Subject: Palletizing station for our line builders

Hello,

We supply end-of-line modules to builders of packaging machines, who fit them into their own lines. Several now ask for a cobot palletizing workstation: it takes cartons from a short infeed conveyor and stacks them on a pallet at either side. We expect to sell 120 a year.

The usual carton is 325 x 166 x 202 mm and weighs up to 10 kg. The arm must carry 20 kg, gripper included, and place six cartons a minute over two shifts. Pallets are 1,200 x 1,000 x 144 mm, stacked to 1,200 mm above the floor. Cartons arrive about 500 mm above the floor.

Space is short. The pallets may stand at most 900 mm apart, and the station with its infeed may be 2.7 m long. It must weigh under 450 kg and travel in one piece on ISO 2328 class II forks. Our customers also fit their own grippers, so the arm needs an ISO 9409-1-50-4-M6 flange.

Halls offer single-phase 230 V at 16 A, of which you may use 3 kW, and air at 6 bar, up to 450 NL/min. The air is dusty and floors are hosed nearby, so the arm should reach IP54. People work beside it without a fence. Emergency stops must meet PL d, and neither a stop nor a power cut may drop a carton. A line builder's fitter should be able to change a failed arm joint on site without touching its electronics.

We can pay about €26,000 each. We know that you turn, mill, cut, bend, weld and assemble in house, and that you buy castings, forgings, mouldings, extrusions, stampings, gears, printed parts, electronics and coatings from regular suppliers.

Could you send us a concept?

Regards,
Purchasing, line modules

The designer's answer:

**What the two pallets ask of the arm**

The pallets settle most of the geometry. I stand them with the long side along the station, their inner edges 400 mm from the arm's upright axis. The outermost carton's centre is then 1,317 mm out and 458 mm back, or 1,394 mm from the axis. A carton can hang some 90 mm off the tool's centre, so the tool must reach 1,485 mm.

The arm could stand behind the pallets, but with the same 400 mm of clearance the farthest carton's centre would then be √(1,317² + 1,437²) = 1,949 mm away. Between the pallets it is 1,394 mm, so that is where the arm goes.

Stacking needs three coordinates and a turn, with the tool kept plumb. Five axes give that: an upright base, three parallel level axes, and a turn at the tool. A sixth would only tilt cartons sideways, and costs one more motor, gear, brake and board. At €26,000 it stays out.

I make the upper arm 795 mm and the forearm 825 mm, 1,620 mm together, with the shoulder axis 1,253 mm above the floor. The wrist axis is 316 mm above the carton's top. For the bottom layer it stands at 144 + 202 + 316 = 662 mm, 591 mm below the shoulder, which leaves √(1,620² − 591²) = 1,508 mm of reach, even without the arm's sideways offset. To carry a carton over a finished 1,200 mm stack, the wrist rises to 1,718 mm and still reaches about 1,550 mm. A lifting column would add nothing here except cost, so the pedestal is fixed.

**Torque at full stretch**

Twenty kilograms at 1.62 m is 318 N·m. With the arm's own weight, and the 20 kg taken beyond the gripper for safety, I estimate 765 N·m at the shoulder and 316 N·m at the elbow, to be confirmed by weighing.

One 48 V frameless motor of 6.4 N·m serves the three large joints. Through a size 40 strain wave gear of 101:1, at 75 % efficiency, it gives 480 N·m. That suits the elbow and fails at the shoulder. Base and shoulder therefore get size 45 at 161:1: 6.4 × 161 × 0.75 = 770 N·m, at 110°/s. The spring brake holds 12 × 161 = 1,930 N·m, gear friction left out, which becomes the load case for castings, tube and clamps at the shoulder; from the elbow on it is 12 × 101 = 1,210 N·m. In the wrist, with the tool plumb, 20 kg hung 90 mm off centre asks 18 N·m, against 52 N·m from a 250 W motor and a size 20 gear.

Ready-made joint modules would save design work, but five of them would eat the price. I build each joint as a cartridge: gear with crossed roller bearing, motor, brake and the read heads of two encoders on one axis, pushed into a T-shaped housing from the front. The drive board follows from the rear. Base and shoulder joint are alike but for a conduit bracket on the base, and the elbow shares their motor, brake and board.

**Housings, tubes and seams**

At 120 stations a year a die-casting tool doesn't pay, and milling a T from solid turns most of it into chips. So the housings and the elbow bend are sand cast in A356, hardened to T6, and machined only where other parts seat. The upper arm is a 6061-T6 tube of Ø110 with 4 mm walls. At its turned Ø109 end, 1,930 N·m gives about 65 MPa, or some 200 at the edge of a screw hole, where the alloy yields at 240. Castings, clamps and dowels have yet to be worked out. Turned collars are bonded and screwed to both tubes.

For field repair, every seam between joint and link is the same kind of port: a pilot, two dowels, and a split clamp with a 20° cone and two screws. A bolted flange would need screws outside the barrel, where they catch sleeves, or inside, where no key reaches. Each of the nine ports holds a keyed harness connector, so at each end of a joint a fitter pulls the band aside and opens two screws and a plug, and the board stays under its cap. He does have to free the conduit.

The caps are moulded ABS. Their slanted seam leaves metal above the port and opens the electronics on the other side. Lip seals on the output flanges, elastic bands over the clamps and foam under the caps are to keep dust and spray out.

**Picking without room for jaws**

Side jaws need gaps between the cartons on the pallet, so I grip from above with vacuum. Two extruded bars carry foam pads. The usual carton covers all 20 slots of one bar, which at about 630 mm² each make 12,600 mm². Ten kilograms lifted at a further 1 g ask 200 N, or 16 kPa, and the ejector reaches 75 kPa when closed. Corrugated board leaks, so the vacuum on a carton is to be measured. Each slot has a check valve, so the uncovered bar doesn't spoil the vacuum. Two ejectors of 200 NL/min use 400 NL/min. A bistable valve keeps their air on through a stop or a power cut.

**Leads inside, air outside**

The 48 V pair and the bus run through the hollow shafts as far as the last joint's board. The wrists' bore is 12 mm, and two 8 mm air tubes don't fit, so these go in a conduit along the outside. A full turn of the base draws 620 mm of it; a sheave on a guided weight in the cabinet pays out 680 mm. Software limits shoulder, wrist pitch and tool turn to ±175°.

**A narrow base under a long arm**

The shoulder sweeps a radius of about 380 mm, which is why the pallets start at 400. The base between them is 670 mm wide, with feet 580 mm apart. Even if all its 350 kg bore on those feet, it would resist tipping with 350 × 9.81 × 0.29 = 1,000 N·m, and a brake stop can exceed that. Ballast would use up the mass limit. Each of these feet therefore has an outward lug and an M12 floor anchor.

A 200 x 200 x 8 column carries the arm. The 1.5 mm cabinet round it takes no load from the arm: the arm's mounting plate stands through its top with 2 mm clear all round. Putting the cabinet under the arm saves the floor that a separate one would take. The plate is ground, drilled and reamed after welding, so the arm stands on a true face. Two 140 x 60 tubes under the deck take the forks.

Two 40 x 40 x 2 box beams, each screwed to the deck and to both conveyor stands, carry the conveyor when the station is lifted. Its 30 kg hang 470 mm in front of the deck. That is 30 × 9.81 × 0.47 = 138 N·m, or about 20 MPa in the beams, whose steel yields at 235; two flat bars of 40 x 5 would see 410 MPa and bend. The beams bear on the deck's front edge, 40 mm from their M8 screws there, so each screw pulls with 138 / 2 / 0.04 = 1,700 N, against a proof load of some 21 kN in class 8.8; how far the deck's 5 mm sheet gives is to be tested.

On the conveyor one motor roller drives six others by chain. A wall and a guard close round each roller's hub within 2 mm, so that no finger reaches the chains.

**Stopping**

Two stop buttons act on a two-channel relay. The arm brakes, and after 0.5 s two contactors cut both the 48 V and the brakes' only supply, so the brakes fall whatever the boards do. A chopper and a 0.56 Ω resistor take 54² / 0.56 = 5.2 kW of braking power.

**Assembly**

Joints are built and run in on the bench. Base, column and cabinet are welded, coated and bolted together, and the conveyor is pushed under the base's two beams and screwed to them. The arm is then joined from the foot outward, plug first, then clamp, then band. The gripper and the conduit follow. The base is anchored in our shop too, before the arm goes on.

**Check against the request**

Not yet in the model: the scanners, air receiver, limit monitor and filter hoods called for below. All four must be in it before release.

- Carton of 10 kg, payload of 20 kg: not shown yet. With the tool plumb, elbow and wrist have torque in hand, 480 N·m for 316 and 52 for 18, but the shoulder's rated 770 N·m barely covers my 765 N·m estimate. The arm must be weighed and the sum redone; if it fails, links or gripper must become lighter.
- Six a minute: I estimate 7 s a cycle; to be tested, as is two-shift life.
- Pallets and stack height: met, with at least 20 mm to spare at the far bottom corner.
- Pallet gap: met, 800 mm of 900. Length: met, 2.33 m of 2.7, without cables.
- Infeed height: met; rollers at 496 mm, on levelling feet.
- Mass: met on an estimate of 350 kg, even if the steel comes out 40 kg over; to be weighed. That leaves 60 kg for scanners, monitor and hoods.
- Travel in one piece: met by calculation, with the arm turned to the rear. Its 70 kg then lie some 350 mm behind its upright axis, conveyor and beams, 34 kg, 1,140 mm in front, and the other 246 kg about 90 mm behind. The whole balances (246 × 90 + 70 × 350 − 34 × 1,140) / 350 = 23 mm behind the axis, between the forks at 135 mm in front and 375 mm behind. With the arm over the conveyor it would be 117 mm in front, almost on the front fork.
- Tool flange: met; four M6 on Ø50, a Ø31.5 recess and a Ø6 pin.
- 230 V, 3 kW: the arm's breaker allows 40 A × 48 V = 1.9 kW for long. Peaks miss the limit: the controller lets the motors draw the drive supply's full 3 kW, and the logic supply and all losses come on top. It must be set lower, and the cycle tested with that.
- Air: met, 400 NL/min of 450.
- IP54: to be tested on the arm. The cabinet's open vents begin 250 mm above the floor, and need filter hoods against hosing.
- PL d: the relay is rated for it; the whole stop function is to be verified.
- Work without a fence: missed. Contact is sensed from motor current only, and the forces are to be measured. At full stretch 110°/s makes 3.1 m/s, so safety scanners all round must stop the arm before anyone is within reach, which costs money and output; from where they see past full pallets is to be worked out.
- No dropped carton: missed. The vacuum stays on through stops and power cuts only while air lasts. Whether it holds 10 kg when the brakes fall at full speed is to be tested. If the air fails, only the ejectors' flaps hold the vacuum for a while. A receiver behind a check valve must feed the ejectors until the carton is set down, by hand if the power is out too. Falling from 6 to 4 bar, it needs 400 / 2 = 200 litres for each minute, so it must stand by the hall's air supply, not on the station; its size, and whether 4 bar still holds 10 kg, are to be worked out.
- Joint change on site: met; the new joint is then set to its zero marks.
- Price: not costed; the parts list, all four missing items included, must be priced against €26,000 before release.

Two more points stay open. The station can't work unanchored, so please ask your customers whether their floors may be drilled for M12 anchors, 70 mm deep. And the arm has no hard stops, so its travel is limited by software alone. A safety-rated monitor must check each joint's two encoders and open both contactors at once past a limit, as the stop relay would leave a runaway joint driven for 0.5 s; whether these encoders, both read by one board, suit PL d is to be worked out.

design.py (build123d, millimetres) builds the pieces and their assembly, and ends with product, the parts list, where each made piece names the folder of its shop programs. Its other words: bodies: what moves as one, the first standing still; joins: how the copies of a body hold; joints: a tree, each at 0 in the pose drawn; stops: copies that meet at the end of a range; couples: gears, screws, belts and cables; cables: drawn only; order: each copy with the way it comes from, and how far; show: about six seconds of the product at work; stands: false if it is held, hung or bolted down; mounted: what a wall, door or bench holds; yearly: how many are made in a year; spec: the ratings, loads, sizes and flows of such a product; drives: what moves each axis; tools: tool points with their payload. Part 1 of 5:

FILE: design.py
"""Five-axis cobot palletizing workstation: arm, vacuum gripper, cabinet pedestal and pick conveyor."""

from collections import defaultdict
from dataclasses import dataclass, field
from functools import partial
from math import cos, radians, sin, sqrt, tan
from types import SimpleNamespace as Sizes

from build123d import *


# ---------------------------------------------------------------- features that many pieces share
COARSE = {2.5: 0.45, 3: 0.5, 4: 0.7, 5: 0.8, 6: 1, 8: 1.25, 10: 1.5, 12: 1.75, 16: 2}
TAP_DRILL = {2.5: 2.05, 3: 2.5, 4: 3.3, 5: 4.2, 6: 5, 8: 6.8, 10: 8.5, 12: 10.2, 16: 14}
CLEAR = {2.5: 2.9, 3: 3.4, 4: 4.5, 5: 5.5, 6: 6.6, 8: 9, 10: 11, 12: 13.5, 16: 17.5}
DRILL_POINT = 118
LEAD = 0.5  # lead-in chamfer
EDGE_BREAK = 0.3  # on cut edges that a hand meets; pieces too long or too thin for the tumbler are dressed with a flap disc before they are coated
SLIP = 0.04  # play on the diameter of a turned pilot or a bonded seat
CLOSE_SLIP = 0.02  # of one that centres a gear
CAST_SLIP = 0.1  # and of one that is milled on a casting
PRESS = 0.05  # interference of a press fit
DOWEL_GRIP, DOWEL_PLAY = 0.02, 0.03  # a dowel's hole is reamed under its size in one piece, and over it in the other
REAM_SHORT = 0.5  # a reamer stops short of a blind hole's floor
UP, DOWN = (0, 0, 1), (0, 0, -1)
ABOVE, BELOW = (Align.CENTER, Align.CENTER, Align.MIN), (Align.CENTER, Align.CENTER, Align.MAX)


def polar(radius, angle, z=0):
    return (radius * cos(radians(angle)), radius * sin(radians(angle)), z)


def facing(point, way, across=None):
    """A place whose z axis points along way."""
    return Location(Plane(origin=point, x_dir=across, z_dir=way))


def bolt_circle(diameter, count, z, way=UP, start=0):
    return [facing(polar(diameter / 2, start + k * 360 / count, z), way) for k in range(count)]


def at_angles(diameter, angles, z, way=UP):
    return [facing(polar(diameter / 2, a, z), way) for a in angles]


def radial(diameter, angles, z):
    return [facing(polar(diameter / 2, a, z), polar(1, a), UP) for a in angles]


@dataclass
class Holes:
    """A pattern of like holes. The z axis of each place points out of the material."""
    label: str
    places: list
    d: float
    depth: float
    blind: bool = False
    thread: float = 0  # length of thread, of which d is the major diameter
    fine: float = 0  # pitch, if not coarse
    counterbore: tuple = None
    countersink: float = 0
    reamed: bool = False

    @property
    def pitch(self):
        return self.fine or COARSE[self.d]

    @property
    def core(self):
        if self.reamed:
            return round(self.d) - (0.2 if self.d < 13 else 0.5)
        return (self.d - self.fine if self.fine else TAP_DRILL[self.d]) if self.thread else self.d

    @property
    def seats(self):
        return [p * Pos(0, 0, -self.counterbore[1] if self.counterbore else 0) for p in self.places]


def tapped(label, places, d, length, blind=False, fine=0):
    return Holes(label, places, d, length + (round(3 * COARSE[d]) if blind else 0), blind, length, fine)


def dowel_holes(places, d, depth, pressed, blind=False):
    return Holes("DOWELS", places, d - DOWEL_GRIP if pressed else d + DOWEL_PLAY, depth, blind, reamed=True)


def hole_section(h):
    mouth = [(h.d, 0.3)]
    if h.counterbore:
        mouth = [(h.counterbore[0], 0.3), (h.counterbore[0], -h.counterbore[1]), (h.d, -h.counterbore[1])]
    if h.countersink:
        mouth = [(h.countersink + 0.6, 0.3), (h.d, (h.d - h.countersink) / 2)]
    if not h.blind:
        return [(0, 0.3), *mouth, (h.d, -h.depth), (0, -h.depth)]
    sized = h.depth - REAM_SHORT if h.reamed else h.thread
    step = [(h.d, -sized), (h.core, -sized)] if sized else []
    return [(0, 0.3), *mouth, *step, (h.core, -h.depth), (0, -h.depth - h.core / 2 / tan(radians(DRILL_POINT / 2)))]


def drill(*patterns):
    """Cuts hole patterns into the part that is being built."""
    for h in patterns:
        hole = revolve(half_section(hole_section(h)), Axis.Z, mode=Mode.PRIVATE)
        with Locations(*[p * Rot(0, 0, 37) for p in h.places]):
            add(hole, mode=Mode.SUBTRACT)


def threads_of(*patterns, male=False):
    return [{"male": male, "d": h.d, "pitch": h.pitch, "from": list(p.position), "to": list((p * Pos(0, 0, -h.thread)).position)} for h in patterns if h.thread for p in h.places]


def thread(d, z0, z1, male, pitch=0):
    return {"male": male, "d": d, "pitch": pitch or COARSE[d], "from": [0, 0, z0], "to": [0, 0, z1]}


def chamfered(corners):
    """The points of a half section whose corners are (diameter, z) or (diameter, z, chamfer), as (radius, z)."""
    points, out = [Vector(c[0] / 2, c[1]) for c in corners], []
    for k, (corner, p) in enumerate(zip(corners, points)):
        beside = (points[k - 1], points[(k + 1) % len(points)])
        out += [p + (q - p).normalized() * corner[2] for q in beside] if len(corner) > 2 else [p]
    return [(p.X, p.Y) for p in out]


def half_section(corners):
    with BuildSketch(Plane.XZ, mode=Mode.PRIVATE) as sketch:
        with BuildLine():
            Polyline(*chamfered(corners), close=True)
        make_face()
    return sketch.sketch


def profile(outline, cuts=(), plane=Plane.XY):
    """A sketch from corners (x, y) or (x, y, radius), less round holes (x, y, d), double-D holes (x, y, d, flats) and windows (lists of corners)."""
    with BuildSketch(plane, mode=Mode.PRIVATE) as sketch:
        for corners, mode in [(outline, Mode.ADD)] + [(c, Mode.SUBTRACT) for c in cuts if isinstance(c, list)]:
            with BuildSketch(mode=mode) as shape:
                with BuildLine():
                    Polyline(*[c[:2] for c in corners], close=True)
                make_face()
                for r in {c[2] for c in corners if len(c) > 2 and c[2]}:
                    spots = [Vector(c[:2]) for c in corners if c[2:] == (r,)]
                    fillet([v for v in shape.vertices() if any((v.center() - s).length < 1e-4 for s in spots)], r)
        for x, y, d, *flats in [c for c in cuts if isinstance(c, tuple)]:
            with BuildSketch(mode=Mode.SUBTRACT), Locations((x, y)):
                Circle(d / 2)
                if flats:
                    Rectangle(*flats, d + 1, mode=Mode.INTERSECT)
    return sketch.sketch


def rectangle(x0, y0, x1, y1, r=0):
    return [(x0, y0, r), (x1, y0, r), (x1, y1, r), (x0, y1, r)]


def centred(length, width, r=0, x=0, y=0):
    return rectangle(x - length / 2, y - width / 2, x + length / 2, y + width / 2, r)


def corners_of(length, width):
    return [(sx * length / 2, sy * width / 2) for sx in (-1, 1) for sy in (-1, 1)]


def turned(corners, *holes):
    with BuildPart() as piece:
        revolve(half_section(corners), Axis.Z)
        drill(*holes)
    return piece.part


def ring(outer, bore, z0, z1, edge=0.3):
    return [(bore, z0, edge), (outer, z0, edge), (outer, z1, edge), (bore, z1, edge)]


def block(x0, y0, z0, x1, y1, z1, mode=Mode.ADD):
    with Locations(((x0 + x1) / 2, (y0 + y1) / 2, (z0 + z1) / 2)):
        Box(abs(x1 - x0), abs(y1 - y0), abs(z1 - z0), mode=mode)


def rod(d, place, length, mode=Mode.ADD):
    with Locations(place):
        Cylinder(d / 2, length, align=ABOVE, mode=mode)


def hexagon(flats, z0, z1, mode=Mode.ADD):
    with BuildSketch(Plane.XY.offset(z0), mode=Mode.PRIVATE) as sketch:
        RegularPolygon(flats / 2, 6, major_radius=False)
    extrude(sketch.sketch, z1 - z0, mode=mode)


def break_edges(piece, wall):
    """Chamfers the square edges that laser or saw leave along a wall of the part that is being built, apart from round holes."""
    normals = defaultdict(list)
    for face in piece.faces():
        for edge in face.edges():
            normals[edge].append(face.normal_at(edge @ 0.5))
    square = [edge for edge, (a, *b) in normals.items() if b and abs(a.dot(b[0])) < 0.1]
    chamfer([edge for edge in square if not edge.is_closed and edge.length > wall + EDGE_BREAK], EDGE_BREAK)


@dataclass
class Sheet:
    """A laser-cut piece. Its base lies on z = 0, and flanges {edge: [(angle, leg), ...]} fold up from the edges of its outline."""
    t: float
    outline: list
    flanges: dict = field(default_factory=dict)
    r: float = 0
    at: Location = field(default_factory=Location)  # where it stands in the product
    cuts: dict = field(default_factory=lambda: defaultdict(list))
    holes: list = field(default_factory=list)  # drilled after cutting
    relief: float = 0  # between a corner and the flanges that meet there
    dressed: bool = False  # its cut edges are broken by hand

    def root(self, edge):
        """The ends of a flange on its edge."""
        a, b = Vector(self.outline[edge][:2]), Vector(self.outline[(edge + 1) % len(self.outline)][:2])
        short = (b - a).normalized() * self.relief
        return a + short, b - short

    def folds(self):
        """For each flange leg: its key, the place of its bend and of itself, its width, angle and length."""
        for edge, legs in self.flanges.items():
            a, b = self.root(edge)
            start = facing(b, UP, a - b)
            for k, (angle, leg) in enumerate(legs):
                panel = start * Pos(0, 0, self.t + self.r) * Rot(angle, 0, 0) * Pos(0, 0, -self.t - self.r)
                yield (edge, k), start, panel, (a - b).length, angle, leg
                start = panel * Pos(0, leg, 0)

    def find(self, point):
        """The panel on which a point of the product lies, and where."""
        for key, panel in [("base", Location())] + [(f[0], f[2]) for f in self.folds()]:
            p = ((self.at * panel).inverse() * Pos(point)).position
            if -0.01 < p.Z < self.t + 0.01:
                return key, (p.X, p.Y)
        raise ValueError(f"{point} is not on the sheet")

    def pierce(self, d, *points, flats=0):
        for key, spot in map(self.find, points):
            self.cuts[key].append((*spot, d, flats) if flats else (*spot, d))

    def window(self, r, *points):
        self.cuts[self.find(points[0])[0]].append([(*self.find(p)[1], r) for p in points])

    def notch(self, r, *points):
        """In the free edge of a flange, on which its first and last points lie."""
        first, *inner, last = [self.find(p)[1] for p in points]
        self.cuts[self.find(points[1])[0]].append([first, *[(*spot, r) for spot in inner], last])

    def tap(self, label, d, way, *points):
        self.holes.append(tapped(label, [self.at.inverse() * facing(p, way) for p in points], d, self.t))


def folded(sheet):
    with BuildPart() as piece:
        extrude(profile(sheet.outline, sheet.cuts["base"]), sheet.t, dir=UP)
        for key, start, panel, width, angle, leg in sheet.folds():
            revolve(profile(rectangle(0, 0, width, sheet.t), plane=Plane(start * Rot(90, 0, 0))), Axis(point(start, 0, 0, sheet.t + sheet.r), direction(start, (1, 0, 0))), angle)
            extrude(profile(rectangle(0, 0, width, leg), sheet.cuts[key], Plane(panel)), sheet.t, dir=Plane(panel).z_dir)
        if sheet.dressed:
            break_edges(piece, sheet.t)
        drill(*sheet.holes)
    return piece.part


def box_tube(s, dressed=False):
    """A sawn length of box section along z."""
    with BuildPart() as piece:
        extrude(profile(centred(s.w, s.h, s.r), [centred(s.w - 2 * s.wall, s.h - 2 * s.wall, s.r - s.wall)]), s.length / 2, both=True)
        if dressed:
            break_edges(piece, s.wall)
        drill(*s.holes)
    return piece.part


# ---------------------------------------------------------------- the parts list, the copies and the steps that put them in
PIECES, MAKERS, PLACES, WHERE = {}, {}, defaultdict(list), {}
BODIES = defaultdict(list, station=[])
JOINS, JOINTS, COUPLES, DRIVES, STOPS, CABLES, MOUNTED = [], [], [], [], [], [], []
SILVER, WHITE, BLACK, STEEL, ALUMINIUM = "#dadbde paint", "#e6e7ec paint", "#1a1a1c paint", "stainless steel", "aluminium"
BLUE, ORANGE, GREY, BLACK_PLASTIC = "#1560c8 paint", "#e8400c paint", "#8f9193 paint", "#161618 plastic"


def made(name, maker, material, finish, holes=(), **more):
    MAKERS[name] = maker
    PIECES[name] = {"folder": name.lower().replace(" ", "_"), "material": material, "finish": finish, **more}
    if threads_of(*holes):
        PIECES[name]["threads"] = threads_of(*holes)
    return name


def bought(name, maker, sold_as, finish=None, material=None, grams=None, **more):
    MAKERS[name] = maker
    PIECES[name] = {"bought": sold_as, **{k: v for k, v in dict(finish=finish, material=material, grams=grams).items() if v}, **more}
    return name


def place(piece, at, body):
    PLACES[piece].append(at)
    copy = f"{piece}-{len(PLACES[piece])}"
    BODIES[body].append(copy)
    WHERE[copy] = at
    return copy


def copies(piece):
    shape = MAKERS[piece]()
    return [at * shape for at in PLACES[piece]]


def point(frame, *xyz):
    return list((frame * Pos(*xyz)).position)


def direction(frame, way):
    return list((frame * Pos(way)).position - frame.position)


def join(a, b, how):
    JOINS.append([a, b, how])


class Steps(list):
    """Steps of assembly. Ways are given in the frame of the piece that comes."""

    def step(self, names, frame, way, travel, then=()):
        """then: further moves outward, in the product's frame."""
        way = Vector(direction(frame, way)).normalized()
        self.append({"put": list(names), **({"path": [list(way * travel), *then]} if then else {"from": list(way), "travel": travel})})

    def put(self, piece, at, body="station", way=UP, travel=60, then=()):
        copy = place(piece, at, body)
        self.step([copy], at, way, travel, then)
        return copy

    def unit(self, parts, at, way=UP, travel=60):
        names = [place(piece, at, body) for piece, body in parts]
        self.step(names, at, way, travel)
        return names

    def each(self, piece, frame, places, body="station", travel=60, then=()):
        names = [place(piece, frame * p, body) for p in places]
        ways = defaultdict(list)
        for name in names:
            ways[tuple(round(v, 5) for v in direction(WHERE[name], UP))].append(name)
        for some in ways.values():
            self.step(some, WHERE[some[0]], UP, travel, then)
        return names

    def wind(self, piece, at, body, how):
        copy = place(piece, at, body)
        self.append({"put": [copy], "in_place": how})
        return copy

    def group(self, name, steps, frame, way, travel, then=()):
        self.append({"group": name, "steps": steps})
        self.step(["@" + name], frame, way, travel, then)


ORDER, WORLD = Steps(), Location()


def stop(body, frame, at, way):
    """A point that a cable passes, and its direction there."""
    return [body, point(frame, *at), list(Vector(direction(frame, way)).normalized())]


def backward(stops):
    return [[body, at, [-v for v in way]] for body, at, way in reversed(stops)]


def cable(d, finish, stops):
    CABLES.append({"d": d, "finish": finish, "through": stops})


# ---------------------------------------------------------------- standard fasteners; those on the arm, gripper and rollers go in with threadlocker
CAP_HEAD = {2.5: (4.5, 2), 3: (5.5, 2.5), 4: (7, 3), 5: (8.5, 4), 6: (10, 5), 8: (13, 6), 10: (16, 8), 12: (18, 10)}  # ISO 4762: head, key
BUTTON_HEAD = {3: (5.7, 2), 4: (7.6, 2.5), 5: (9.5, 3), 6: (10.5, 4), 8: (14, 5)}  # ISO 7380
SUNK_HEAD = 2.24  # ISO 10642: head over thread diameter
NUT = {3: (5.5, 2.4), 4: (7, 3.2), 5: (8, 4.7), 6: (10, 5.2), 8: (13, 6.8), 12: (18, 10.8), 16: (24, 14.8)}  # ISO 4032: flats, height


def make_screw(standard, d, length):
    if standard == "ISO4762":
        (head, key), top = CAP_HEAD[d], d
        crown = [(d, 0), (head, 0), (head, top, d / 10)]
    elif standard == "ISO7380":
        (head, key), top = BUTTON_HEAD[d], 0.55 * d
        crown = [(d, 0), (head, 0), (head, 0.15 * top), (0.8 * head, 0.7 * top), (0.5 * head, top)]
    elif standard == "TAPPING":
        head, key, top = 1.9 * d, 0.6 * d, 0.7 * d
        crown = [(d, 0), (head, 0), (head, top, 0.3 * d)]
    else:
        head, key, top = SUNK_HEAD * d, BUTTON_HEAD[d][1], 0
        crown = [(d, (d - head) / 2), (head, 0)]
    with BuildPart() as piece:
        revolve(half_section([(0, -length), (d, -length, min(d / 10, 0.6)), *crown, (0, top)]), Axis.Z)
        hexagon(key, top - 0.4 * d, top, Mode.SUBTRACT)
    return piece.part


def screw(d, length, standard="ISO4762"):
    kind = {"ISO4762": "Screw M", "ISO7380": "Button screw M", "ISO10642": "Countersunk screw M", "TAPPING": "Tapping screw "}[standard]
    size = f"{d:g}x{length:g}"
    return bought(kind + size, partial(make_screw, standard, d, length), f"{standard} {'' if standard == 'TAPPING' else 'M'}{size}")


def make_set_screw(d, length):
    with BuildPart() as piece:
        revolve(half_section([(0, -length), (d, -length, d / 8), (d, 0), (0, 0)]), Axis.Z)
        hexagon(d / 2, -0.6 * d, 0, Mode.SUBTRACT)
    return piece.part


def set_screw(d, length):
    return bought(f"Set screw M{d}x{length}", partial(make_set_screw, d, length), f"ISO4026 M{d}x{length}")


def make_nut(d, flats, height):
    with BuildPart() as piece:
        hexagon(flats, 0, height)
        Cylinder(d / 2, height, align=ABOVE, mode=Mode.SUBTRACT)
    return piece.part


def nut(d):
    return bought(f"Nut M{d}", partial(make_nut, d, *NUT[d]), f"ISO4032 M{d}")


WELD_NUT = {5: (10, 4, 7), 6: (11, 5, 8), 8: (14, 6.5, 10.5)}  # DIN 929: flats, height, hole in the sheet
WASHER = {6: (12, 6.4, 1.6), 12: (24, 13, 2.5)}  # ISO 7089: outside, bore, thickness


def weld_nut(d):
    return bought(f"Weld nut M{d}", partial(make_nut, d, *WELD_NUT[d][:2]), f"hexagon weld nut M{d}, DIN 929", GREY, "mild steel S235", threads=[thread(d, 0, WELD_NUT[d][1], False)])


def washer(d):
    outer, bore, t = WASHER[d]
    return bought(f"Washer M{d}", partial(turned, ring(outer, bore, 0, t, 0.1)), f"ISO7089 M{d}")


def lock_nut(d, pitch, flats, height):
    return bought(f"Lock nut M{d}", partial(make_nut, d, flats, height), f"panel lock nut M{d} x {pitch:g}", STEEL, "brass", threads=[thread(d, 0, height, False, pitch)])


def dowel(d, length):
    return bought(f"Dowel {d}x{length}", partial(turned, [(0, 0), (d, 0, d / 10), (d, length, d / 10), (0, length)]), f"ISO2338 {d}x{length}")


DIAMOND = {4: Sizes(land=0.8, shank=3), 6: Sizes(land=0.8, shank=4)}  # by the head's diameter: the width of its two lands, and the shank under its shoulder
DIAMOND_FLANK = 30


def make_diamond_pin(d, length):
    """A round shank, and a head whose lands lie along y."""
    land, shank = DIAMOND[d].land / 2, DIAMOND[d].shank
    tip = sqrt(d * d / 4 - land * land) + land / tan(radians(DIAMOND_FLANK))
    wide = tip * tan(radians(DIAMOND_FLANK))
    with BuildPart() as piece:
        revolve(half_section([(0, 0), (shank, 0, shank / 10), (shank, length / 2), (d, length / 2), (d, length, d / 10), (0, length)]), Axis.Z)
        extrude(profile(centred(2 * d, 2 * d), [[(wide, 0), (0, tip), (-wide, 0), (0, -tip)]], Plane.XY.offset(length / 2)), length / 2, dir=UP, mode=Mode.SUBTRACT)
    return piece.part


def diamond_pin(d, length):
    return bought(f"Diamond pin {d}x{length}", partial(make_diamond_pin, d, length), f"diamond locating pin {d} x {length}, hardened and ground, with a round press-in shank of {DIAMOND[d].shank} m6", STEEL, "tool steel O1")


POST = {3: (5, 8), 4: (7, 10), 5: (8, 10), 6: (10, 10)}  # hexagon posts: flats, stud length


def make_post(d, length):
    flats, stud = POST[d]
    with BuildPart() as piece:
        hexagon(flats, 0, length)
        Cylinder(d / 2, stud, align=BELOW)
        rod(d, facing((0, 0, length), DOWN), stud, Mode.SUBTRACT)
    return piece.part


def post(d, length):
    stud = POST[d][1]
    return bought(f"Post M{d}x{length}", partial(make_post, d, length), f"hexagon spacer M{d} x {length}, male and female", "brass", "brass", threads=[thread(d, 0, -stud, True), thread(d, length, length - stud, False)])


# ================================================================ the arm
J1_TURN, UPPER_ARM_RISE, FOREARM_DROP = -8, 36.5, 59.5
UPPER_ARM, FOREARM = 795, 825
MOUNT_Z = 1046

# Ports. Two pieces meet face to face on a pilot and two dowels; a split clamp draws their lips together, and an elastic band covers it
# z runs from the shoulder of the hub, which has the pilot's bore, to that of the nose, which has the pilot, the dowels and the coned lip
BAND, WEB = 1, 4
CLAMP_CONE, CLAMP_SLIT, CLAMP_SIDE, PORT_DOWELS = 20, 4, 0.3, (30, 180)
# The harness connector in each nose: its body, the heights of socket and plug, its ears, and the way for its leads
LARGE_PLUG = Sizes(name="Large", body=(20, 30), heights=(10, 12), ears=(10, 50, 2), pitch=42, screw=(3, 8), way=24, amps=60)
SMALL_PLUG = Sizes(name="Small", body=(15, 16), heights=(7, 8), ears=(6, 28, 2), pitch=23, screw=(2.5, 6), way=16, amps=20)
LONG_PORT, SHORT_PORT = dict(length=18, groove=4.5, face=9.5, lip=12.5, reach=5), dict(length=15, groove=3.5, face=7.5, lip=10, reach=4)
ELBOW_LIPS = dict(tip=102, neck=94, pilot=72, bore=66, floor=(8, 14), dowel=(6, 16), screw=(6, 25), screw_at=(57, 11), plug=LARGE_PLUG, **LONG_PORT)
SHOULDER_PORT = Sizes(name="Shoulder", d=164, tip=124, neck=116, pilot=90, bore=84, floor=(12, 16), dowel=(8, 20), screw=(8, 30), screw_at=(70.5, 14), plug=LARGE_PLUG, **LONG_PORT)
UPPER_ARM_PORT = Sizes(name="Upper arm", d=132, **ELBOW_LIPS)
ELBOW_PORT = Sizes(name="Elbow", d=164, **ELBOW_LIPS)
FOREARM_PORT = Sizes(name="Forearm", d=142, **ELBOW_LIPS)
WRIST_PORT = Sizes(name="Wrist", d=100, tip=72, neck=66, pilot=50, bore=44, floor=(6, 9), dowel=(4, 12), screw=(5, 20), screw_at=(41.5, 8), plug=SMALL_PLUG, **LONG_PORT)
HAND_PORT = Sizes(name="Hand", d=80, tip=54, neck=48, pilot=36, bore=30, floor=(5, 8), dowel=(3, 10), screw=(4, 16), screw_at=(32, 7), plug=SMALL_PLUG, **SHORT_PORT)

# The joint sizes. z runs from the housing's front face to the cap
SEAM_SLANT, CAP_DRAFT, GASKET, GASKET_FREE, BOARD_T, COVER_T = 18, 1.5, 2, 3, 1.6, 1
LARGE = Sizes(
    name="Large", d=190, wall=5, nose=4, length=222, seam=162, cap_wall=3, cap_round=16, cap_step=1.5, cover=146,
    port=ELBOW_PORT, neck=24,
    gear_size=40, ratio=101, gear_d=170, gear_z=(13, 59), race=142, roller=3, spline=104, brim=5, o_ring=(132, 2), cam_z=(14, 34, 57), cam_hub=60, cam_screw=(5, 8),
    gear_pcd=158, gear_screw=(6, 70), gear_count=12, head_room=170, tack_screw=(4, 55), gear_pilot=(148, 143, 2.5), dowel=(6, 16),
    out_z=8, out_pcd=122, out_screw=(6, 16), out_bore=(11, 6.5), out_count=16, out_pin=(6, 16), out_pilot=(106, 98, 3), rim=164, land=6, zero=0,
    shelf=(69, 85), throat=141, window=(70, 90, 135), harness_z=108, carrier=138, carrier_z=133, shift=0,
    bearing=("6909", 45, 53, 68, 12), seal=(62, 7), lip=60, journal_lead=4, preload=200, spring_bore=60.5, spring_free=2.5, flat=1.5, rotor_bore=35, rotor_seat=52, rotor_collar=56,
    stator=(120, 88), winding=(114, 92), stator_z=(81, 87, 121, 127), air_gap=0.7, rating="2 kW at 3000 rpm, 6.4 N m rated, 9.6 peak, 0.16 N m/A",
    shield_z=(129, 147), shield_screw=(4, 25), post=4, post_pcd=129, posts=(32, 15, 15), lead_hole=(54, 10),
    brake=(96, 22), brake_torque=12, brake_pcd=84, brake_screw=(4, 30), encoder=(60, 8), ring_screw=(3, 8), head=(14, 24), head_turn=-90, plate=4, plate_dowel=(6, 50), plate_dowel_pcd=108,
    shaft=(32, 30, 28, 24), bush=34, board=150, board_flat=70, grip=10, saddle=(8, 6), grip_screw=7.5, wire=(4.2, 4.2, 3.4), phase_wire=4.2, terminal_hole=4.3,
    gear_grams=(2200, 2100, 800), grams=dict(stator=1400, magnets=650, brake=750, hub=80, disc=70, ring=40, head=8))
SMALL = Sizes(
    name="Small", d=110, wall=4.5, nose=4, length=150, seam=97, cap_wall=2.5, cap_round=8, cap_step=0, cover=84,
    port=HAND_PORT, neck=20,
    gear_size=20, ratio=101, gear_d=90, gear_z=(9, 35), race=74, roller=1.5, spline=52, brim=3.5, o_ring=(66, 1.5), cam_z=(10.5, 20, 33), cam_hub=32, cam_screw=(3, 5),
    gear_pcd=84, gear_screw=(3, 40), gear_count=12, head_room=90, tack_screw=(3, 30), gear_pilot=(78, 74, 2), dowel=(3, 10),
    out_z=6, out_pcd=62, out_screw=(3, 12), out_bore=(6.5, 3.5), out_count=16, out_pin=(4, 10), out_pilot=(54, 48, 2.5), rim=80, land=5.5, zero=180,
    shelf=(41, 51), throat=77, window=(32, 55, 77), harness_z=63, carrier=74, carrier_z=80, shift=0,
    bearing=("6805", 25, 28.8, 37, 7), seal=(32, 4), lip=33, journal_lead=2, preload=150, spring_bore=30, spring_free=2.2, flat=0.8, rotor_bore=20, rotor_seat=28, rotor_collar=31,
    stator=(60, 38), winding=(57, 41), stator_z=(50, 55, 71, 76), air_gap=0.5, rating="250 W at 3400 rpm, 0.7 N m rated, 2 peak, 0.12 N m/A",
    shield_z=(77, 90), shield_screw=(3, 16), post=3, post_pcd=67, posts=(25, 12, 12), lead_hole=(25, 6),
    brake=(56, 16), brake_torque=1.5, brake_pcd=47, brake_screw=(3, 16), encoder=(36, 7), ring_screw=(3, 5), head=(10, 18), head_turn=180, plate=3, plate_dowel=(4, 35), plate_dowel_pcd=65,
    shaft=(18, 17, 16, 12), bush=19, board=92, board_flat=39, grip=6, saddle=(6, 4.8), grip_screw=6, wire=(2.4, 2.4, 3.4), phase_wire=2, terminal_hole=3.2,
    gear_grams=(330, 350, 130), grams=dict(stator=260, magnets=60, brake=190, hub=25, disc=10, ring=15, head=5))
# Base and shoulder have the large joint's motor, brake and board, shifted back behind a longer gear
HEAVY = Sizes(**vars(LARGE) | dict(
    name="Heavy", d=204, nose=3, length=230, seam=170, port=SHOULDER_PORT,
    gear_size=45, ratio=161, gear_d=190, race=158, spline=117, o_ring=(150, 2), gear_pcd=180, gear_screw=(6, 75), gear_count=18, head_room=191, tack_screw=(4, 60), gear_pilot=(168, 161, 2.5),
    out_pcd=140, out_screw=(8, 16), out_bore=(13.5, 8.5), out_count=12, out_pilot=(120, 112, 3), rim=184, zero=180, throat=162, window=(70, 96, 132), shift=6, gear_grams=(2800, 2700, 1000)))
HEAVY.gear_z, HEAVY.carrier_z, HEAVY.harness_z = (LARGE.gear_z[0], LARGE.gear_z[1] + HEAVY.shift), LARGE.carrier_z + HEAVY.shift, LARGE.harness_z + HEAVY.shift
for key in ("cam_z", "shelf", "stator_z", "shield_z"):
    setattr(HEAVY, key, tuple(z + HEAVY.shift for z in getattr(LARGE, key)))
HEAVY.motor, LARGE.motor, SMALL.motor = LARGE, LARGE, SMALL
LIP_WIDTH, WAVE_WASHER, HEAD_GAP, HEAD_SCREW, POST_START, SHIELD_START, LEAD_ANGLE, GROMMET_WALL = 2, 1, 0.5, 2.5, 45, 30, 180, 1
MOUTH, OUTPUT_SEAL, SQUEEZE = 2, 4, 0.3  # the seal's seat is wider than the room for the screw heads; a seal is larger than its bore and smaller than its shaft
RING_HUB, SHAFT_FLAT, CARRIER_PLAY, ZERO_MARK = 4, 0.5, 0.5, (2, 0.3)
PLATE_DOWELS, HEAD_PEG, BUSH_PLAY = (5, 195), 2, 0.08  # the dowels are not opposite each other; the bush's bore is E10 once it is pressed in
for size in (HEAVY, LARGE, SMALL):
    size.journal, size.bearing_d, size.bearing_w = size.bearing[1], size.bearing[3], size.bearing[4]
    size.hub = size.journal - 1  # the rotor shaft's ends, which carry the flats and the seal's track, and pass through the bearings without touching
    size.floor = size.port.length - size.neck  # of the output flange
    size.front_bearing = size.gear_z[1] + size.seal[1] + LIP_WIDTH
    size.rear_bearing = size.shield_z[1] - 3 - WAVE_WASHER - size.bearing_w
    size.plate_z = size.shield_z[1] + size.posts[0]
    size.board_z = size.plate_z + size.plate + size.posts[1]
    size.cap_seat = size.board_z + BOARD_T + size.posts[2]
    size.rotor_end = size.plate_z - 1.5
    size.motor_ring_z = size.rotor_end - size.encoder[1]
    size.out_ring_z = size.plate_z + size.plate + 2
    size.head_r = size.encoder[0] / 2 + HEAD_GAP + size.head[0] / 2

# Housings and elbow bend are A356-T6: solution treated, quenched and aged before they are machined. The parts list names the alloy without its temper
# Housings: the joint size, the port, its height on the barrel, its reach from the axis, and the blend between them
SHOULDER = Sizes(joint=HEAVY, port=SHOULDER_PORT, z=90, reach=110, blend=3)
ELBOW = Sizes(joint=LARGE, port=UPPER_ARM_PORT, z=82, reach=148, blend=10)
WRIST_PITCH = Sizes(joint=SMALL, port=WRIST_PORT, z=54.5, reach=96, blend=3)
WRIST_TURN = Sizes(joint=SMALL, port=HAND_PORT, z=48, reach=93, blend=3)
BRACKET = Sizes(angles=(120, 160), z=sum(HEAVY.shelf) / 2, screw=(6, 12), holder_z=32, margin=12, t=4)  # for the conduit, behind the base joint
BEND = Sizes(port=FOREARM_PORT, z=-72, reach=108, ball=72, wall=5, rim=6)


def port_frame(h):
    """On the port's shoulder, z outward."""
    return facing((h.reach, 0, h.z), (1, 0, 0), UP)


def seam_plane(s, lift=0):
    return Plane(Pos(0, 0, s.seam) * Rot(0, -SEAM_SLANT, 0)).offset(lift)


def raised(corners, z):
    return [(c[0], c[1] + z, *c[2:]) for c in corners]


def hub_corners(port, z=0):
    """From the shoulder's rim over the square lip to the floor of the pilot's bore."""
    return raised([(port.d, 0), (port.neck, 0), (port.neck, port.groove), (port.tip, port.groove), (port.tip, port.face, LEAD), (port.pilot, port.face, 0.8), (port.pilot, port.face - port.reach - 1)], z)


def cone_z(port, d):
    """Where the cone of the nose's lip has a diameter."""
    return port.lip + (port.tip - d) / 2 * tan(radians(CLAMP_CONE))


def nose_corners(port, z=0):
    """From the connector's seat over the pilot and the coned lip to the neck's root."""
    end, pilot = port.face - port.reach, port.pilot - CAST_SLIP
    return raised([(port.bore, port.length), (port.bore, end), (pilot, end, LEAD), (pilot, port.face), (port.tip, port.face, LEAD), (port.tip, port.lip), (port.neck, cone_z(port, port.neck)), (port.neck, port.length)], z)


def port_dowels(port, frame=WORLD, pressed=False):
    places = [frame * p for p in at_angles((port.pilot + port.neck) / 2, PORT_DOWELS, port.face, DOWN if pressed else UP)]
    return dowel_holes(places, port.dowel[0], port.dowel[1] / 2 + 1, pressed, True)


def socket_holes(port, z=0):
    (d, length), plug = port.plug.screw, port.plug
    return tapped("HARNESS SOCKET", at_angles(plug.pitch, (90, -90), z + port.length, DOWN), d, length - plug.ears[2] + 1, True)


def nose_holes(port, z=0):
    return [port_dowels(port, Pos(0, 0, z), True), socket_holes(port, z)]


def clamp_section(port):
    (a, b), bore, root, rim = (CLAMP_SIDE, port.length - CLAMP_SIDE), port.neck + 1, port.tip + 2, port.d - 2 * BAND
    return [(bore, a, 0.3), (rim, a, LEAD), (rim, b, LEAD), (bore, b, 0.3), (bore, cone_z(port, bore)), (root, cone_z(port, root)), (root, port.groove), (bore, port.groove)]


def clamp_holes(port):
    """Each half takes one screw's head and the other's thread."""
    (d, length), (x, seat), z, face = port.screw, port.screw_at, port.length / 2, CLAMP_SLIT / 2
    return [Holes("CLAMP SCREW", [facing((x, face, z), (0, -1, 0))], CLEAR[d], seat - face),
            tapped("CLAMP THREAD", [facing((-x, face, z), (0, -1, 0))], d, length - seat - face + 2, True)]


def head_notch(port):
    """The width of the notch in which a clamp screw's head lies."""
    return CAP_HEAD[port.screw[0]][0] + 0.5


def clamp_half(port):
    (x, seat), z = port.screw_at, port.length / 2
    with BuildPart() as piece:
        revolve(half_section(clamp_section(port)), Axis.Z)
        block(-port.d, -port.d, 0, port.d, CLAMP_SLIT / 2, port.length, Mode.SUBTRACT)
        with BuildSketch(Plane.XZ.offset(-seat)):
            SlotCenterPoint((port.d / 2, z), (x, z), head_notch(port))
        extrude(amount=-port.d / 2, mode=Mode.SUBTRACT)
        drill(*clamp_holes(port))
    return piece.part


def make_shoulder_clamp():
    return clamp_half(SHOULDER_PORT)


def make_upper_arm_clamp():
    return clamp_half(UPPER_ARM_PORT)


def make_elbow_clamp():
    return clamp_half(ELBOW_PORT)


def make_forearm_clamp():
    return clamp_half(FOREARM_PORT)


def make_wrist_clamp():
    return clamp_half(WRIST_PORT)


def make_hand_clamp():
    return clamp_half(HAND_PORT)


def make_harness_socket(plug):
    """It stands on its ears, and a rib inside keys the plug."""
    (length, width), depth = plug.body, plug.heights[0]
    with BuildPart() as piece:
        extrude(profile(centred(*plug.ears[:2], 2.5), [(0, y, CLEAR[plug.screw[0]]) for y in (-plug.pitch / 2, plug.pitch / 2)]), plug.ears[2])
        extrude(profile(centred(length, width, 2)), depth)
        extrude(profile(centred(length - 3, width - 3, 1), plane=Plane.XY.offset(depth)), 2 - depth, mode=Mode.SUBTRACT)
        block(length / 2 - 3, -1, 0, length / 2 - 1, 1, depth)
    return piece.part


def make_harness_plug(plug):
    (length, width), (depth, height) = plug.body, plug.heights
    with BuildPart() as piece:
        extrude(profile(centred(length - 3.2, width - 3.2, 1), plane=Plane.XY.offset(depth)), 2.2 - depth)
        block(length / 2 - 3.1, -1.1, 0, length / 2, 1.1, depth, Mode.SUBTRACT)
        extrude(profile(centred(length, width, 2), plane=Plane.XY.offset(depth)), height)
    return piece.part


def zero_mark(d, z, angle=180):
    """The marks on housing and output flange meet where the joint is mastered, the elbow's with the arm straight"""
    return Holes("ZERO MARK", radial(d, [angle], z), *ZERO_MARK, blind=True)


def barrel(s, stock=0):
    with BuildPart() as piece:
        rod(s.d, Rot(0, 0, 180), s.length)
        fillet(piece.edges().sort_by(Axis.Z)[0], s.nose)
        split(bisect_by=seam_plane(s, stock), keep=Keep.BOTTOM)
    return piece.part


def housing_skin(h, stock=0):
    """The outside of a T-shaped housing, up to the port's shoulder."""
    s = h.joint
    with BuildPart() as piece:
        add(barrel(s, stock))
        rod(h.port.d, facing((0, 0, h.z), (1, 0, 0), UP), h.reach)
        if h.blend:
            crease = [e for e in piece.edges() if e.geom_type == GeomType.BSPLINE]
            fillet(crease, h.blend)
    return piece.part


def port_room(port, z, start, reach, wall, past):
    """The hollow of a port that runs along x: thin walls, and a heavier floor under the hub."""
    room = port.d - 2 * wall
    with BuildPart() as piece:
        section = half_section([(0, start), (room, start), (room, reach - port.floor[1], 2), (port.bore, reach - port.floor[0]), (port.bore, reach + past), (0, reach + past)])
        revolve(facing((0, 0, z), (1, 0, 0), UP) * section, Axis((0, 0, z), (1, 0, 0)))
    return piece.part


def housing_room(h, stock=0, past=0):
    """All that is hollow in a housing: seal seat, gear bore, shelf, motor room, cable window and port. With stock, it is the sand core."""
    s, (width, z0, z1) = h.joint, h.joint.window
    throat, room, bore, seat = s.throat, s.d - 2 * s.wall, s.gear_d - 2 * stock, s.head_room + MOUTH
    heads = [(s.head_room, s.gear_z[0] - 1), (bore, s.gear_z[0] - 1 + (s.head_room - bore) / 2)] if s.head_room > bore else []
    mouth = [(bore, -past)] if stock else [(seat + 2 * LEAD, 0), (seat, LEAD), (seat, OUTPUT_SEAL), (s.head_room, OUTPUT_SEAL, 0.3), *heads]
    with BuildPart() as piece:
        add(port_room(h.port, h.z, 0, h.reach, s.wall, h.port.face + past))
        rod(s.d, Rot(0, 0, 180), s.length, Mode.SUBTRACT)
        extrude(profile(rectangle(-width / 2, z0, width / 2, z1, (z1 - z0) / 3), plane=Plane.YZ), s.d / 2 + 1)
        revolve(half_section([(0, -past), *mouth, (bore, s.shelf[0] - stock), (throat, s.shelf[0] - stock), (throat, s.shelf[1]), (room, s.shelf[1], 2), (room, s.length + past), (0, s.length + past)]), Axis.Z)
    return piece.part


def cartridge_dowel(s, z, depth, pressed):
    return dowel_holes(at_angles(s.gear_pcd, [180], z, DOWN), s.dowel[0], depth, pressed)


def housing_holes(h):
    s, shelf = h.joint, h.joint.shelf[1] - h.joint.shelf[0]
    bracket = [tapped("CONDUIT BRACKET", radial(s.d, BRACKET.angles, BRACKET.z), BRACKET.screw[0], BRACKET.screw[1] - 1, True)] if h is SHOULDER else []
    return [port_dowels(h.port, port_frame(h)), tapped("GEAR SCREWS", bolt_circle(s.gear_pcd, s.gear_count, s.shelf[0], DOWN, 180 / s.gear_count), s.gear_screw[0], shelf),
            cartridge_dowel(s, s.shelf[0], shelf, False), zero_mark(s.d, 2 * s.nose), *bracket]


def add_hub(port, frame):
    corners = hub_corners(port)
    revolve(frame * half_section([(port.bore, 0), *corners[1:], (port.bore, corners[-1][1])]), Axis(frame.position, direction(frame, UP)))


def housing(h):
    with BuildPart() as piece:
        add(housing_skin(h))
        add_hub(h.port, port_frame(h))
        add(housing_room(h), mode=Mode.SUBTRACT)
        drill(*housing_holes(h))
    return piece.part


def make_shoulder_housing():
    return housing(SHOULDER)


def make_elbow_housing():
    return housing(ELBOW)


def make_wrist_pitch_housing():
    return housing(WRIST_PITCH)


def make_wrist_turn_housing():
    return housing(WRIST_TURN)


def bend_ball(inset=0):
    """The cone at the elbow's seam that runs out in a ball."""
    port = ELBOW_PORT
    r, rim = BEND.ball - inset, port.d / 2 - inset
    touch = (r * cos(radians(9)), BEND.z + r * sin(radians(9)))
    with BuildPart() as piece:
        with BuildSketch(Plane.XZ):
            with BuildLine():
                if inset:
                    Polyline((0, BEND.z - r), (0, 0), (port.bore / 2, 0), (port.bore / 2, -port.floor[0]), (rim - 4, -port.floor[1]), (rim - 2, -port.floor[1] - 3), touch)
                else:
                    Polyline((0, BEND.z - r), (0, 0), (rim, 0), (rim, -BEND.rim), touch)
                RadiusArc(touch, (0, BEND.z - r), r)
            make_face()
        revolve(axis=Axis.Z)
    return piece.part


def bend_skin():
    with BuildPart() as piece:
        add(bend_ball(), rotation=(0, 0, 180))
        rod(BEND.port.d, facing((0, 0, BEND.z), (1, 0, 0), UP), BEND.reach)
    return piece.part


def bend_room(past=0):
    with BuildPart() as piece:
        add(port_room(BEND.port, BEND.z, 0, BEND.reach, BEND.wall, BEND.port.face + past))
        block(0, -BEND.ball, -ELBOW_PORT.floor[1], BEND.reach, BEND.ball, 0, Mode.SUBTRACT)
        add(bend_ball(BEND.wall), rotation=(0, 0, 180))
        rod(ELBOW_PORT.bore, Pos(0, 0, 0), ELBOW_PORT.face + past)
    return piece.part


BEND_HOLES = [port_dowels(ELBOW_PORT), port_dowels(BEND.port, port_frame(BEND))]


def make_elbow_bend():
    with BuildPart() as piece:
        add(bend_skin())
        add_hub(ELBOW_PORT, WORLD)
        add_hub(BEND.port, port_frame(BEND))
        add(bend_room(), mode=Mode.SUBTRACT)
        drill(*BEND_HOLES)
    return piece.part


# Caps: moulded cups with a slanted rim, screwed to the board posts. A self-adhesive cover lies flush in the face, over the screws
CAP_LEDGE = 20  # so far from the face, the large caps step in
GATE_WELL = Sizes(d=8, depth=0.8, pad=(10, 16))  # the sprue is cut off in a well under the cover, and a pad inside keeps the wall there


def cap_foot(s):
    """The z of the rim's lowest point."""
    return s.seam - s.d / 2 * tan(radians(SEAM_SLANT))


def cap_cup(s, inset=0):
    foot, ledge, top = cap_foot(s) - 10, s.length - CAP_LEDGE - inset, s.length - inset
    radius = lambda z: s.d / 2 - inset - (z - cap_foot(s)) * tan(radians(CAP_DRAFT))
    with BuildPart() as piece:
        with Locations((0, 0, foot)):
            Cone(radius(foot) - s.cap_step, radius(top) - s.cap_step, top - foot, align=ABOVE)
            if s.cap_step:
                Cone(radius(foot), radius(ledge), ledge - foot, align=ABOVE)
        fillet(piece.edges().sort_by(Axis.Z)[-1], s.cap_round - inset)
    return piece.part


def cap_bosses(s):
    return bolt_circle(s.post_pcd, 4, s.cap_seat, UP, POST_START)


def cap_well(s):
    return BUTTON_HEAD[s.post][0] / 2 + 0.4


def cap_outside(s):
    """The solid cup with the cover's recess, the gate's well and the screw wells."""
    depth = s.length - s.cap_seat - s.cap_wall
    with BuildPart() as piece:
        add(cap_cup(s))
        rod(s.cover + 1, Pos(0, 0, s.length - COVER_T), COVER_T, Mode.SUBTRACT)
        rod(GATE_WELL.d, facing((0, 0, s.length - COVER_T), DOWN), GATE_WELL.depth, Mode.SUBTRACT)
        with Locations(*cap_bosses(s)):
            Cylinder(CLEAR[s.post] / 2, s.cap_wall, align=ABOVE, mode=Mode.SUBTRACT)
            with Locations((0, 0, s.cap_wall)):
                Cone(cap_well(s), cap_well(s) + 0.2, depth, align=ABOVE, mode=Mode.SUBTRACT)
    return piece.part


def cap_inside(s):
    with BuildPart() as piece:
        add(cap_cup(s, s.cap_wall))
        with Locations(*cap_bosses(s)):
            Cone(cap_well(s) + 2, cap_well(s) + 2.4, s.length - s.cap_seat, align=ABOVE, mode=Mode.SUBTRACT)
        roof = piece.faces().filter_by(Plane.XY).sort_by(Axis.Z)[-1]
        fillet([edge for wire in roof.inner_wires() for edge in wire.edges()], 1)
        with Locations((0, 0, s.length - s.cap_wall)):
            Cone(GATE_WELL.pad[0] / 2, GATE_WELL.pad[1] / 2, GATE_WELL.depth, align=BELOW, mode=Mode.SUBTRACT)
    return piece.part


def cap(s):
    with BuildPart() as piece:
        add(cap_outside(s))
        add(cap_inside(s), mode=Mode.SUBTRACT)
        split(bisect_by=seam_plane(s, GASKET), keep=Keep.TOP)
    return piece.part


def make_heavy_cap():
    return cap(HEAVY)


def make_large_cap():
    return cap(LARGE)


def make_small_cap():
    return cap(SMALL)


def cap_cover(s):
    with BuildPart() as piece:
        Cylinder(s.cover / 2, COVER_T, align=ABOVE)
    return piece.part


def make_large_cap_cover():
    return cap_cover(LARGE)


def make_small_cap_cover():
    return cap_cover(SMALL)


def gasket_radii(s):
    """Half axes of the gasket's outer and inner ellipse."""
    return [(r / cos(radians(SEAM_SLANT)), r) for r in (s.d / 2 - 0.8, s.d / 2 - s.wall)]


def cap_gasket(s):
    with BuildPart() as piece:
        with BuildSketch():
            outer, inner = gasket_radii(s)
            Ellipse(*outer)
            Ellipse(*inner, mode=Mode.SUBTRACT)
        extrude(amount=GASKET_FREE)
    return piece.part


def make_heavy_cap_gasket():
    return cap_gasket(HEAVY)


def make_large_cap_gasket():
    return cap_gasket(LARGE)


def make_small_cap_gasket():
    return cap_gasket(SMALL)


CAP_RING = [(48, 0, LEAD), (106, 0), (106, 2), (100, 6), (56, 6), (48, 2)]


def make_cap_ring():
    return turned(CAP_RING)


# Output flange and hollow output shaft. A pilot centres the flange on the gear, so that seal land and shaft run true. It is hard anodised, as the seal's lip runs on it.
# A diamond pin clocks it: its lands bear along the circle, and toward the axis it leaves room for the scatter of the two holes
def flange_section(s):
    boss, seat, (pilot, recess, reach) = s.race - 3, s.shaft[1], s.out_pilot
    disc = [(s.port.d, 0), (s.rim, 0, LEAD)] if s.rim > s.port.d else []
    return [(seat, s.floor, LEAD), *nose_corners(s.port, -s.neck), (s.port.d, s.floor, LEAD), *disc, (s.rim, s.land, 1), (boss, s.land), (boss, s.out_z, 0.3),
            (pilot - CLOSE_SLIP, s.out_z), (pilot - CLOSE_SLIP, s.out_z + reach, LEAD), (recess, s.out_z + reach), (recess, s.out_z), (seat, s.out_z, 0.8)]


def output_holes(s):
    return Holes("OUTPUT SCREWS", bolt_circle(s.out_pcd, s.out_count, s.floor, DOWN), CLEAR[s.out_screw[0]], s.out_z - s.floor, counterbore=s.out_bore)


def output_dowel(s, z, depth, pressed):
    d = DIAMOND[s.out_pin[0]].shank if pressed else s.out_pin[0]
    return dowel_holes(at_angles(s.out_pcd, [180 / s.out_count], z, DOWN), d, depth, pressed, not pressed)


def flange_holes(s):
    return [output_holes(s), output_dowel(s, s.floor, s.out_z - s.floor, True), *nose_holes(s.port, -s.neck), zero_mark(s.port.d, s.floor / 2, s.zero)]


def make_heavy_output_flange():
    return turned(flange_section(HEAVY), *flange_holes(HEAVY))


def make_large_output_flange():
    return turned(flange_section(LARGE), *flange_holes(LARGE))


def make_small_output_flange():
    return turned(flange_section(SMALL), *flange_holes(SMALL))


def output_shaft_section(s):
    """Bonded seat, tube, journal for the bush, and the encoder ring's seat. The bore's ends are chamfered for the harness."""
    (tube, journal, seat, bore), front, rear = s.shaft, s.floor + 1, s.out_ring_z + s.encoder[1]
    return [(bore, front, 0.8), (journal - SLIP, front, LEAD), (journal - SLIP, s.out_z), (tube, s.out_z), (tube, s.plate_z - 1), (journal - SLIP, s.plate_z - 1),
            (journal - SLIP, s.out_ring_z, 0.3), (seat - SLIP, s.out_ring_z), (seat - SLIP, rear, 0.3), (bore, rear, 0.8)]


def output_flat(s):
    """Where the flat for the encoder ring's set screw begins and ends."""
    return (s.out_ring_z + s.encoder[1] - RING_HUB - 1, s.out_ring_z + s.encoder[1])


def output_shaft(s):
    seat, (z0, z1) = s.shaft[2], output_flat(s)
    with BuildPart() as piece:
        revolve(half_section(output_shaft_section(s)), Axis.Z)
        block(seat / 2 - SHAFT_FLAT, -seat / 2, z0, seat, seat / 2, z1, Mode.SUBTRACT)
    return piece.part


def make_heavy_output_shaft():
    return output_shaft(HEAVY)


def make_large_output_shaft():
    return output_shaft(LARGE)


def make_small_output_shaft():
    return output_shaft(SMALL)


# Motor carrier, rotor shaft, end shield and encoder plate. The carrier's pilot centres the motor in the gear; its rim is clear of the housing
# The wave generator pushes and pulls on the rotor with up to 510 N on J1 to J3. There the front bearing locates it both ways: a retainer clamps its outer ring,
# which stands proud of the seat, and a snap ring backs its inner ring. On the wrists the wave washer's 150 N outweigh the 105 N
RETAINER = Sizes(d=84, bore=62, t=2, pcd=75, count=6, screw=(3, 8), proud=0.2)
SNAP_RING = Sizes(groove=43.8, width=1.6, t=1.5, b=2.3, gap=4)  # SW 45
RETAINER_CUTS = [(0, 0, RETAINER.bore), *[(p.position.X, p.position.Y, CLEAR[RETAINER.screw[0]]) for p in bolt_circle(RETAINER.pcd, RETAINER.count, 0)]]


def make_bearing_retainer():
    with BuildPart() as piece:
        with BuildSketch():
            Circle(RETAINER.d / 2)
            for x, y, d in RETAINER_CUTS:
                with Locations((x, y)):
                    Circle(d / 2, mode=Mode.SUBTRACT)
        extrude(amount=RETAINER.t)
    return piece.part

def make_snap_ring():
    r = SNAP_RING
    with BuildPart() as piece:
        revolve(half_section(ring(r.groove + 2 * r.b, r.groove, -r.t, 0, 0.1)), Axis.Z)
        block(0, -r.gap / 2, -r.t, r.groove, r.gap / 2, 0, Mode.SUBTRACT)
    return piece.part


def carrier_floor(s):
    return s.front_bearing + s.bearing_w - (RETAINER.proud if s.motor is LARGE else 0)


def carrier_section(s):
    front, floor, step, seat = s.gear_z[1], carrier_floor(s), s.stator[0] - 2, s.bearing_d - 0.02
    (pilot, recess, reach), rim, lip = s.gear_pilot, s.gear_d - CARRIER_PLAY, s.seal[0] - 2
    return [(s.seal[0], front, LEAD), (recess, front), (recess, front - reach), (pilot - CLOSE_SLIP, front - reach, LEAD), (pilot - CLOSE_SLIP, front), (rim, front, LEAD), (rim, s.shelf[0], 1),
            (s.carrier, s.shelf[0]), (s.carrier, s.carrier_z, 1), (s.stator[0], s.carrier_z, LEAD), (s.stator[0], s.stator_z[1]), (step, s.stator_z[1]), (step, floor), (seat, floor, LEAD),
            (seat, s.front_bearing), (lip, s.front_bearing), (lip, front + s.seal[1]), (s.seal[0], front + s.seal[1])]


def gear_screw_holes(s, z, depth):
    return Holes("GEAR SCREWS", bolt_circle(s.gear_pcd, s.gear_count, z, DOWN, 180 / s.gear_count), CLEAR[s.gear_screw[0]], depth)


def tack_places(s, z):
    """Two screws, not opposite each other, clock the gear on the carrier and hold it there while the cartridge goes in."""
    return at_angles(s.gear_pcd, (0, 180 - 360 / s.gear_count), z, DOWN)


def carrier_holes(s):
    front, rim, grip = s.gear_z[1], s.shelf[0] - s.gear_z[1], s.shield_screw[1] - (s.shield_z[1] - s.carrier_z)
    retainer = [tapped("RETAINER SCREWS", bolt_circle(RETAINER.pcd, RETAINER.count, carrier_floor(s)), RETAINER.screw[0], RETAINER.screw[1] - 1, True)] if s.motor is LARGE else []
    return [gear_screw_holes(s, front, rim), tapped("TACK SCREWS", tack_places(s, front), s.tack_screw[0], rim), cartridge_dowel(s, front, rim, True),
            tapped("SHIELD SCREWS", bolt_circle(s.post_pcd, 4, s.carrier_z, UP, SHIELD_START), s.shield_screw[0], grip + 1.5, True), *retainer]


def make_heavy_motor_carrier():
    return turned(carrier_section(HEAVY), *carrier_holes(HEAVY))


def make_large_motor_carrier():
    return turned(carrier_section(LARGE), *carrier_holes(LARGE))


def make_small_motor_carrier():
    return turned(carrier_section(SMALL), *carrier_holes(SMALL))


def rotor_seats(s):
    """The ground diameters, and where each begins and ends: nose with the seal's track, both journals, and tail."""
    journal, hub, step = s.journal + 0.01, s.hub - CLOSE_SLIP, s.front_bearing - s.journal_lead
    return [(hub, s.cam_z[0], step), (journal, step, s.front_bearing + s.bearing_w), (journal, s.rear_bearing, s.shield_z[1]), (hub, s.shield_z[1], s.rotor_end)]


def rotor_section(s, stock=0):
    """The seal's track is induction hardened and plunge ground. stock: on the diameter, for grinding."""
    (hub, nose, step), (journal, _, shoulder), (_, _, tail), _ = [(d + stock, z0, z1) for d, z0, z1 in rotor_seats(s)]
    seat, collar, edge = s.rotor_seat - SLIP, s.stator_z[1] - 3, s.front_bearing - SNAP_RING.width
    groove = [(journal, edge), (SNAP_RING.groove, edge), (SNAP_RING.groove, s.front_bearing), (journal, s.front_bearing)] if s is LARGE else []
    return [(s.rotor_bore, nose), (hub, nose, LEAD), (hub, step), (journal, step, 0.3), *groove, (journal, shoulder), (seat, shoulder), (seat, collar), (s.rotor_collar, collar),
            (s.rotor_collar, s.stator_z[1]), (seat, s.stator_z[1]), (seat, s.rear_bearing, 0.3), (journal, s.rear_bearing), (journal, tail, 0.3), (hub, tail), (hub, s.rotor_end, LEAD), (s.rotor_bore, s.rotor_end)]


def rotor_flats(s):
    """Where the flats for wave generator and brake hub begin and end. Both hubs stop at a flat's end."""
    return [(s.cam_z[0], s.cam_z[2] - 2), (s.shield_z[1] + 2, s.rotor_end)]


def rotor_shaft(s):
    with BuildPart() as piece:
        revolve(half_section(rotor_section(s)), Axis.Z)
        for z0, z1 in rotor_flats(s):
            block(s.hub / 2 - s.flat, -s.hub / 2, z0, s.hub, s.hub / 2, z1, Mode.SUBTRACT)
    return piece.part


def make_large_rotor_shaft():
    return rotor_shaft(LARGE)


def make_small_rotor_shaft():
    return rotor_shaft(SMALL)


def shield_section(s):
    (front, back), seat = s.shield_z, s.rear_bearing + s.bearing_w + WAVE_WASHER
    bore = s.bearing_d + 0.03
    return [(bore, front, LEAD), (s.stator[0] - SLIP, front, LEAD), (s.stator[0] - SLIP, s.carrier_z), (s.carrier, s.carrier_z), (s.carrier, back, LEAD), (s.lip, back), (s.lip, seat), (bore, seat)]


def lead_hole(s, z, depth, bush=0):
    return Holes("LEAD HOLE", [Pos(polar(s.lead_hole[0], LEAD_ANGLE, z))], s.lead_hole[1] + bush, depth)


# The heat bridge leads the heat of the large board's transistors into the end shield. Its section is (y, height over the shield)
# Foot and top are milled. Posts, plate and bridge leave the gap within 0.35 each way, so the putty pad is always squeezed, by 12 to 35 %, and flows under the board
HEAT_BRIDGE = Sizes(w=50, outer=-64, inner=-50, tip=-24, step=(-52.5, 43), under=(37, 44), screws=[(-17, -57), (17, -57)], screw=(4, 50), pad=2.3, pad_free=3)
HEAT_BRIDGE.top = LARGE.board_z - LARGE.shield_z[1] - HEAT_BRIDGE.pad
HEAT_BRIDGE_HOLES = [Holes("SCREWS", [Pos(x, y, HEAT_BRIDGE.step[1]) for x, y in HEAT_BRIDGE.screws], CLEAR[HEAT_BRIDGE.screw[0]], HEAT_BRIDGE.step[1])]
BRIDGE_NOTCH = rectangle(-HEAT_BRIDGE.w / 2 - 2, -LARGE.carrier / 2 - 10, HEAT_BRIDGE.w / 2 + 2, HEAT_BRIDGE.inner + 2, 4)


def heat_bridge_outline(stock=0):
    b, (riser, step), (low, high) = HEAT_BRIDGE, HEAT_BRIDGE.step, HEAT_BRIDGE.under
    clear = -LARGE.encoder[0] / 2 - 1
    return [(b.outer, -stock), (b.inner, -stock), (b.inner, low), (clear - high + low, low), (clear, high), (b.tip, high), (b.tip, b.top + stock), (riser, b.top + stock), (riser, step), (b.outer, step)]


def make_heat_bridge():
    with BuildPart() as piece:
        extrude(profile(heat_bridge_outline(), plane=Plane.YZ), HEAT_BRIDGE.w / 2, both=True)
        drill(*HEAT_BRIDGE_HOLES)
    return piece.part


def make_gap_pad():
    with BuildPart() as piece:
        block(-HEAT_BRIDGE.w / 2, HEAT_BRIDGE.step[0] + 1, 0, HEAT_BRIDGE.w / 2, HEAT_BRIDGE.tip, HEAT_BRIDGE.pad_free)
    return piece.part


def plate_dowels(s, z, depth, pressed):
    """Two dowels stand in the end shield and centre the encoder plate, with its bush and read heads, on the rear bearing's seat."""
    return dowel_holes(at_angles(s.plate_dowel_pcd, PLATE_DOWELS, z), s.plate_dowel[0], depth, pressed)


def shield_holes(s):
    (front, back), rim, (d, length) = s.shield_z, s.shield_z[1] - s.carrier_z, HEAT_BRIDGE.screw
    bridge = [tapped("HEAT BRIDGE", [Pos(x, y, back) for x, y in HEAT_BRIDGE.screws], d, length - HEAT_BRIDGE.step[1] + 1.5, True)] if s is LARGE else []
    return [Holes("SHIELD SCREWS", bolt_circle(s.post_pcd, 4, back, UP, SHIELD_START), CLEAR[s.shield_screw[0]], rim), tapped("POSTS", bolt_circle(s.post_pcd, 4, back, UP, POST_START), s.post, rim),
            tapped("BRAKE SCREWS", bolt_circle(s.brake_pcd, 3, back), s.brake_screw[0], back - front), lead_hole(s, back, back - front), plate_dowels(s, back, back - front, True), *bridge]


def make_large_end_shield():
    return turned(shield_section(LARGE), *shield_holes(LARGE))


def make_small_end_shield():
    return turned(shield_section(SMALL), *shield_holes(SMALL))


def plate_section(s):
    return ring(s.carrier, s.bush, s.plate_z, s.plate_z + s.plate)


def head_screws(s):
    return [(sx * (s.head[1] / 2 - 3), s.head_r) for sx in (-1, 1)]


def head_pegs(s):
    """They set a read head's gap to its ring."""
    return [(sx * (s.head[1] / 2 - 6), s.head_r + 3) for sx in (-1, 1)]


def plate_holes(s):
    top = s.plate_z + s.plate
    both = lambda spots: [Rot(0, 0, turn) * Pos(x, y, top) for turn in (0, s.head_turn) for x, y in spots]
    return [Holes("POSTS", bolt_circle(s.post_pcd, 4, top, UP, POST_START), CLEAR[s.post], s.plate), Holes("READ HEADS", both(head_screws(s)), CLEAR[HEAD_SCREW], s.plate), lead_hole(s, top, s.plate, 2 * GROMMET_WALL),
            plate_dowels(s, top, s.plate, False), Holes("READ HEAD PEGS", both(head_pegs(s)), HEAD_PEG + DOWEL_PLAY, s.plate, reamed=True)]


def make_large_encoder_plate():
    with BuildPart() as piece:
        revolve(half_section(plate_section(LARGE)), Axis.Z)
        extrude(profile(BRIDGE_NOTCH, plane=Plane.XY.offset(LARGE.plate_z)), LARGE.plate, mode=Mode.SUBTRACT)
        drill(*plate_holes(LARGE))
    return piece.part


def make_small_encoder_plate():
    return turned(plate_section(SMALL), *plate_holes(SMALL))


# Drive boards: where their keyed sockets, latched for the bus, and their screw terminals stand (x, y)
LARGE.sockets = dict(bus_port=(56, -14), bus_shaft=(0, 48), brake=(-58, 24), motor_encoder=(0, 66), output_encoder=(59, 32))
SMALL.sockets = dict(bus_port=(34, -13), bus_shaft=(0, 26), tool=(-16, 32), brake=(-38, 12), motor_encoder=(0, 39), output_encoder=(-24, -32))
LARGE.terminals = dict(plus=(52, 18), minus=(52, 3), wrist=(29, 38), U=(-19, -58), V=(0, -58), W=(19, -58))
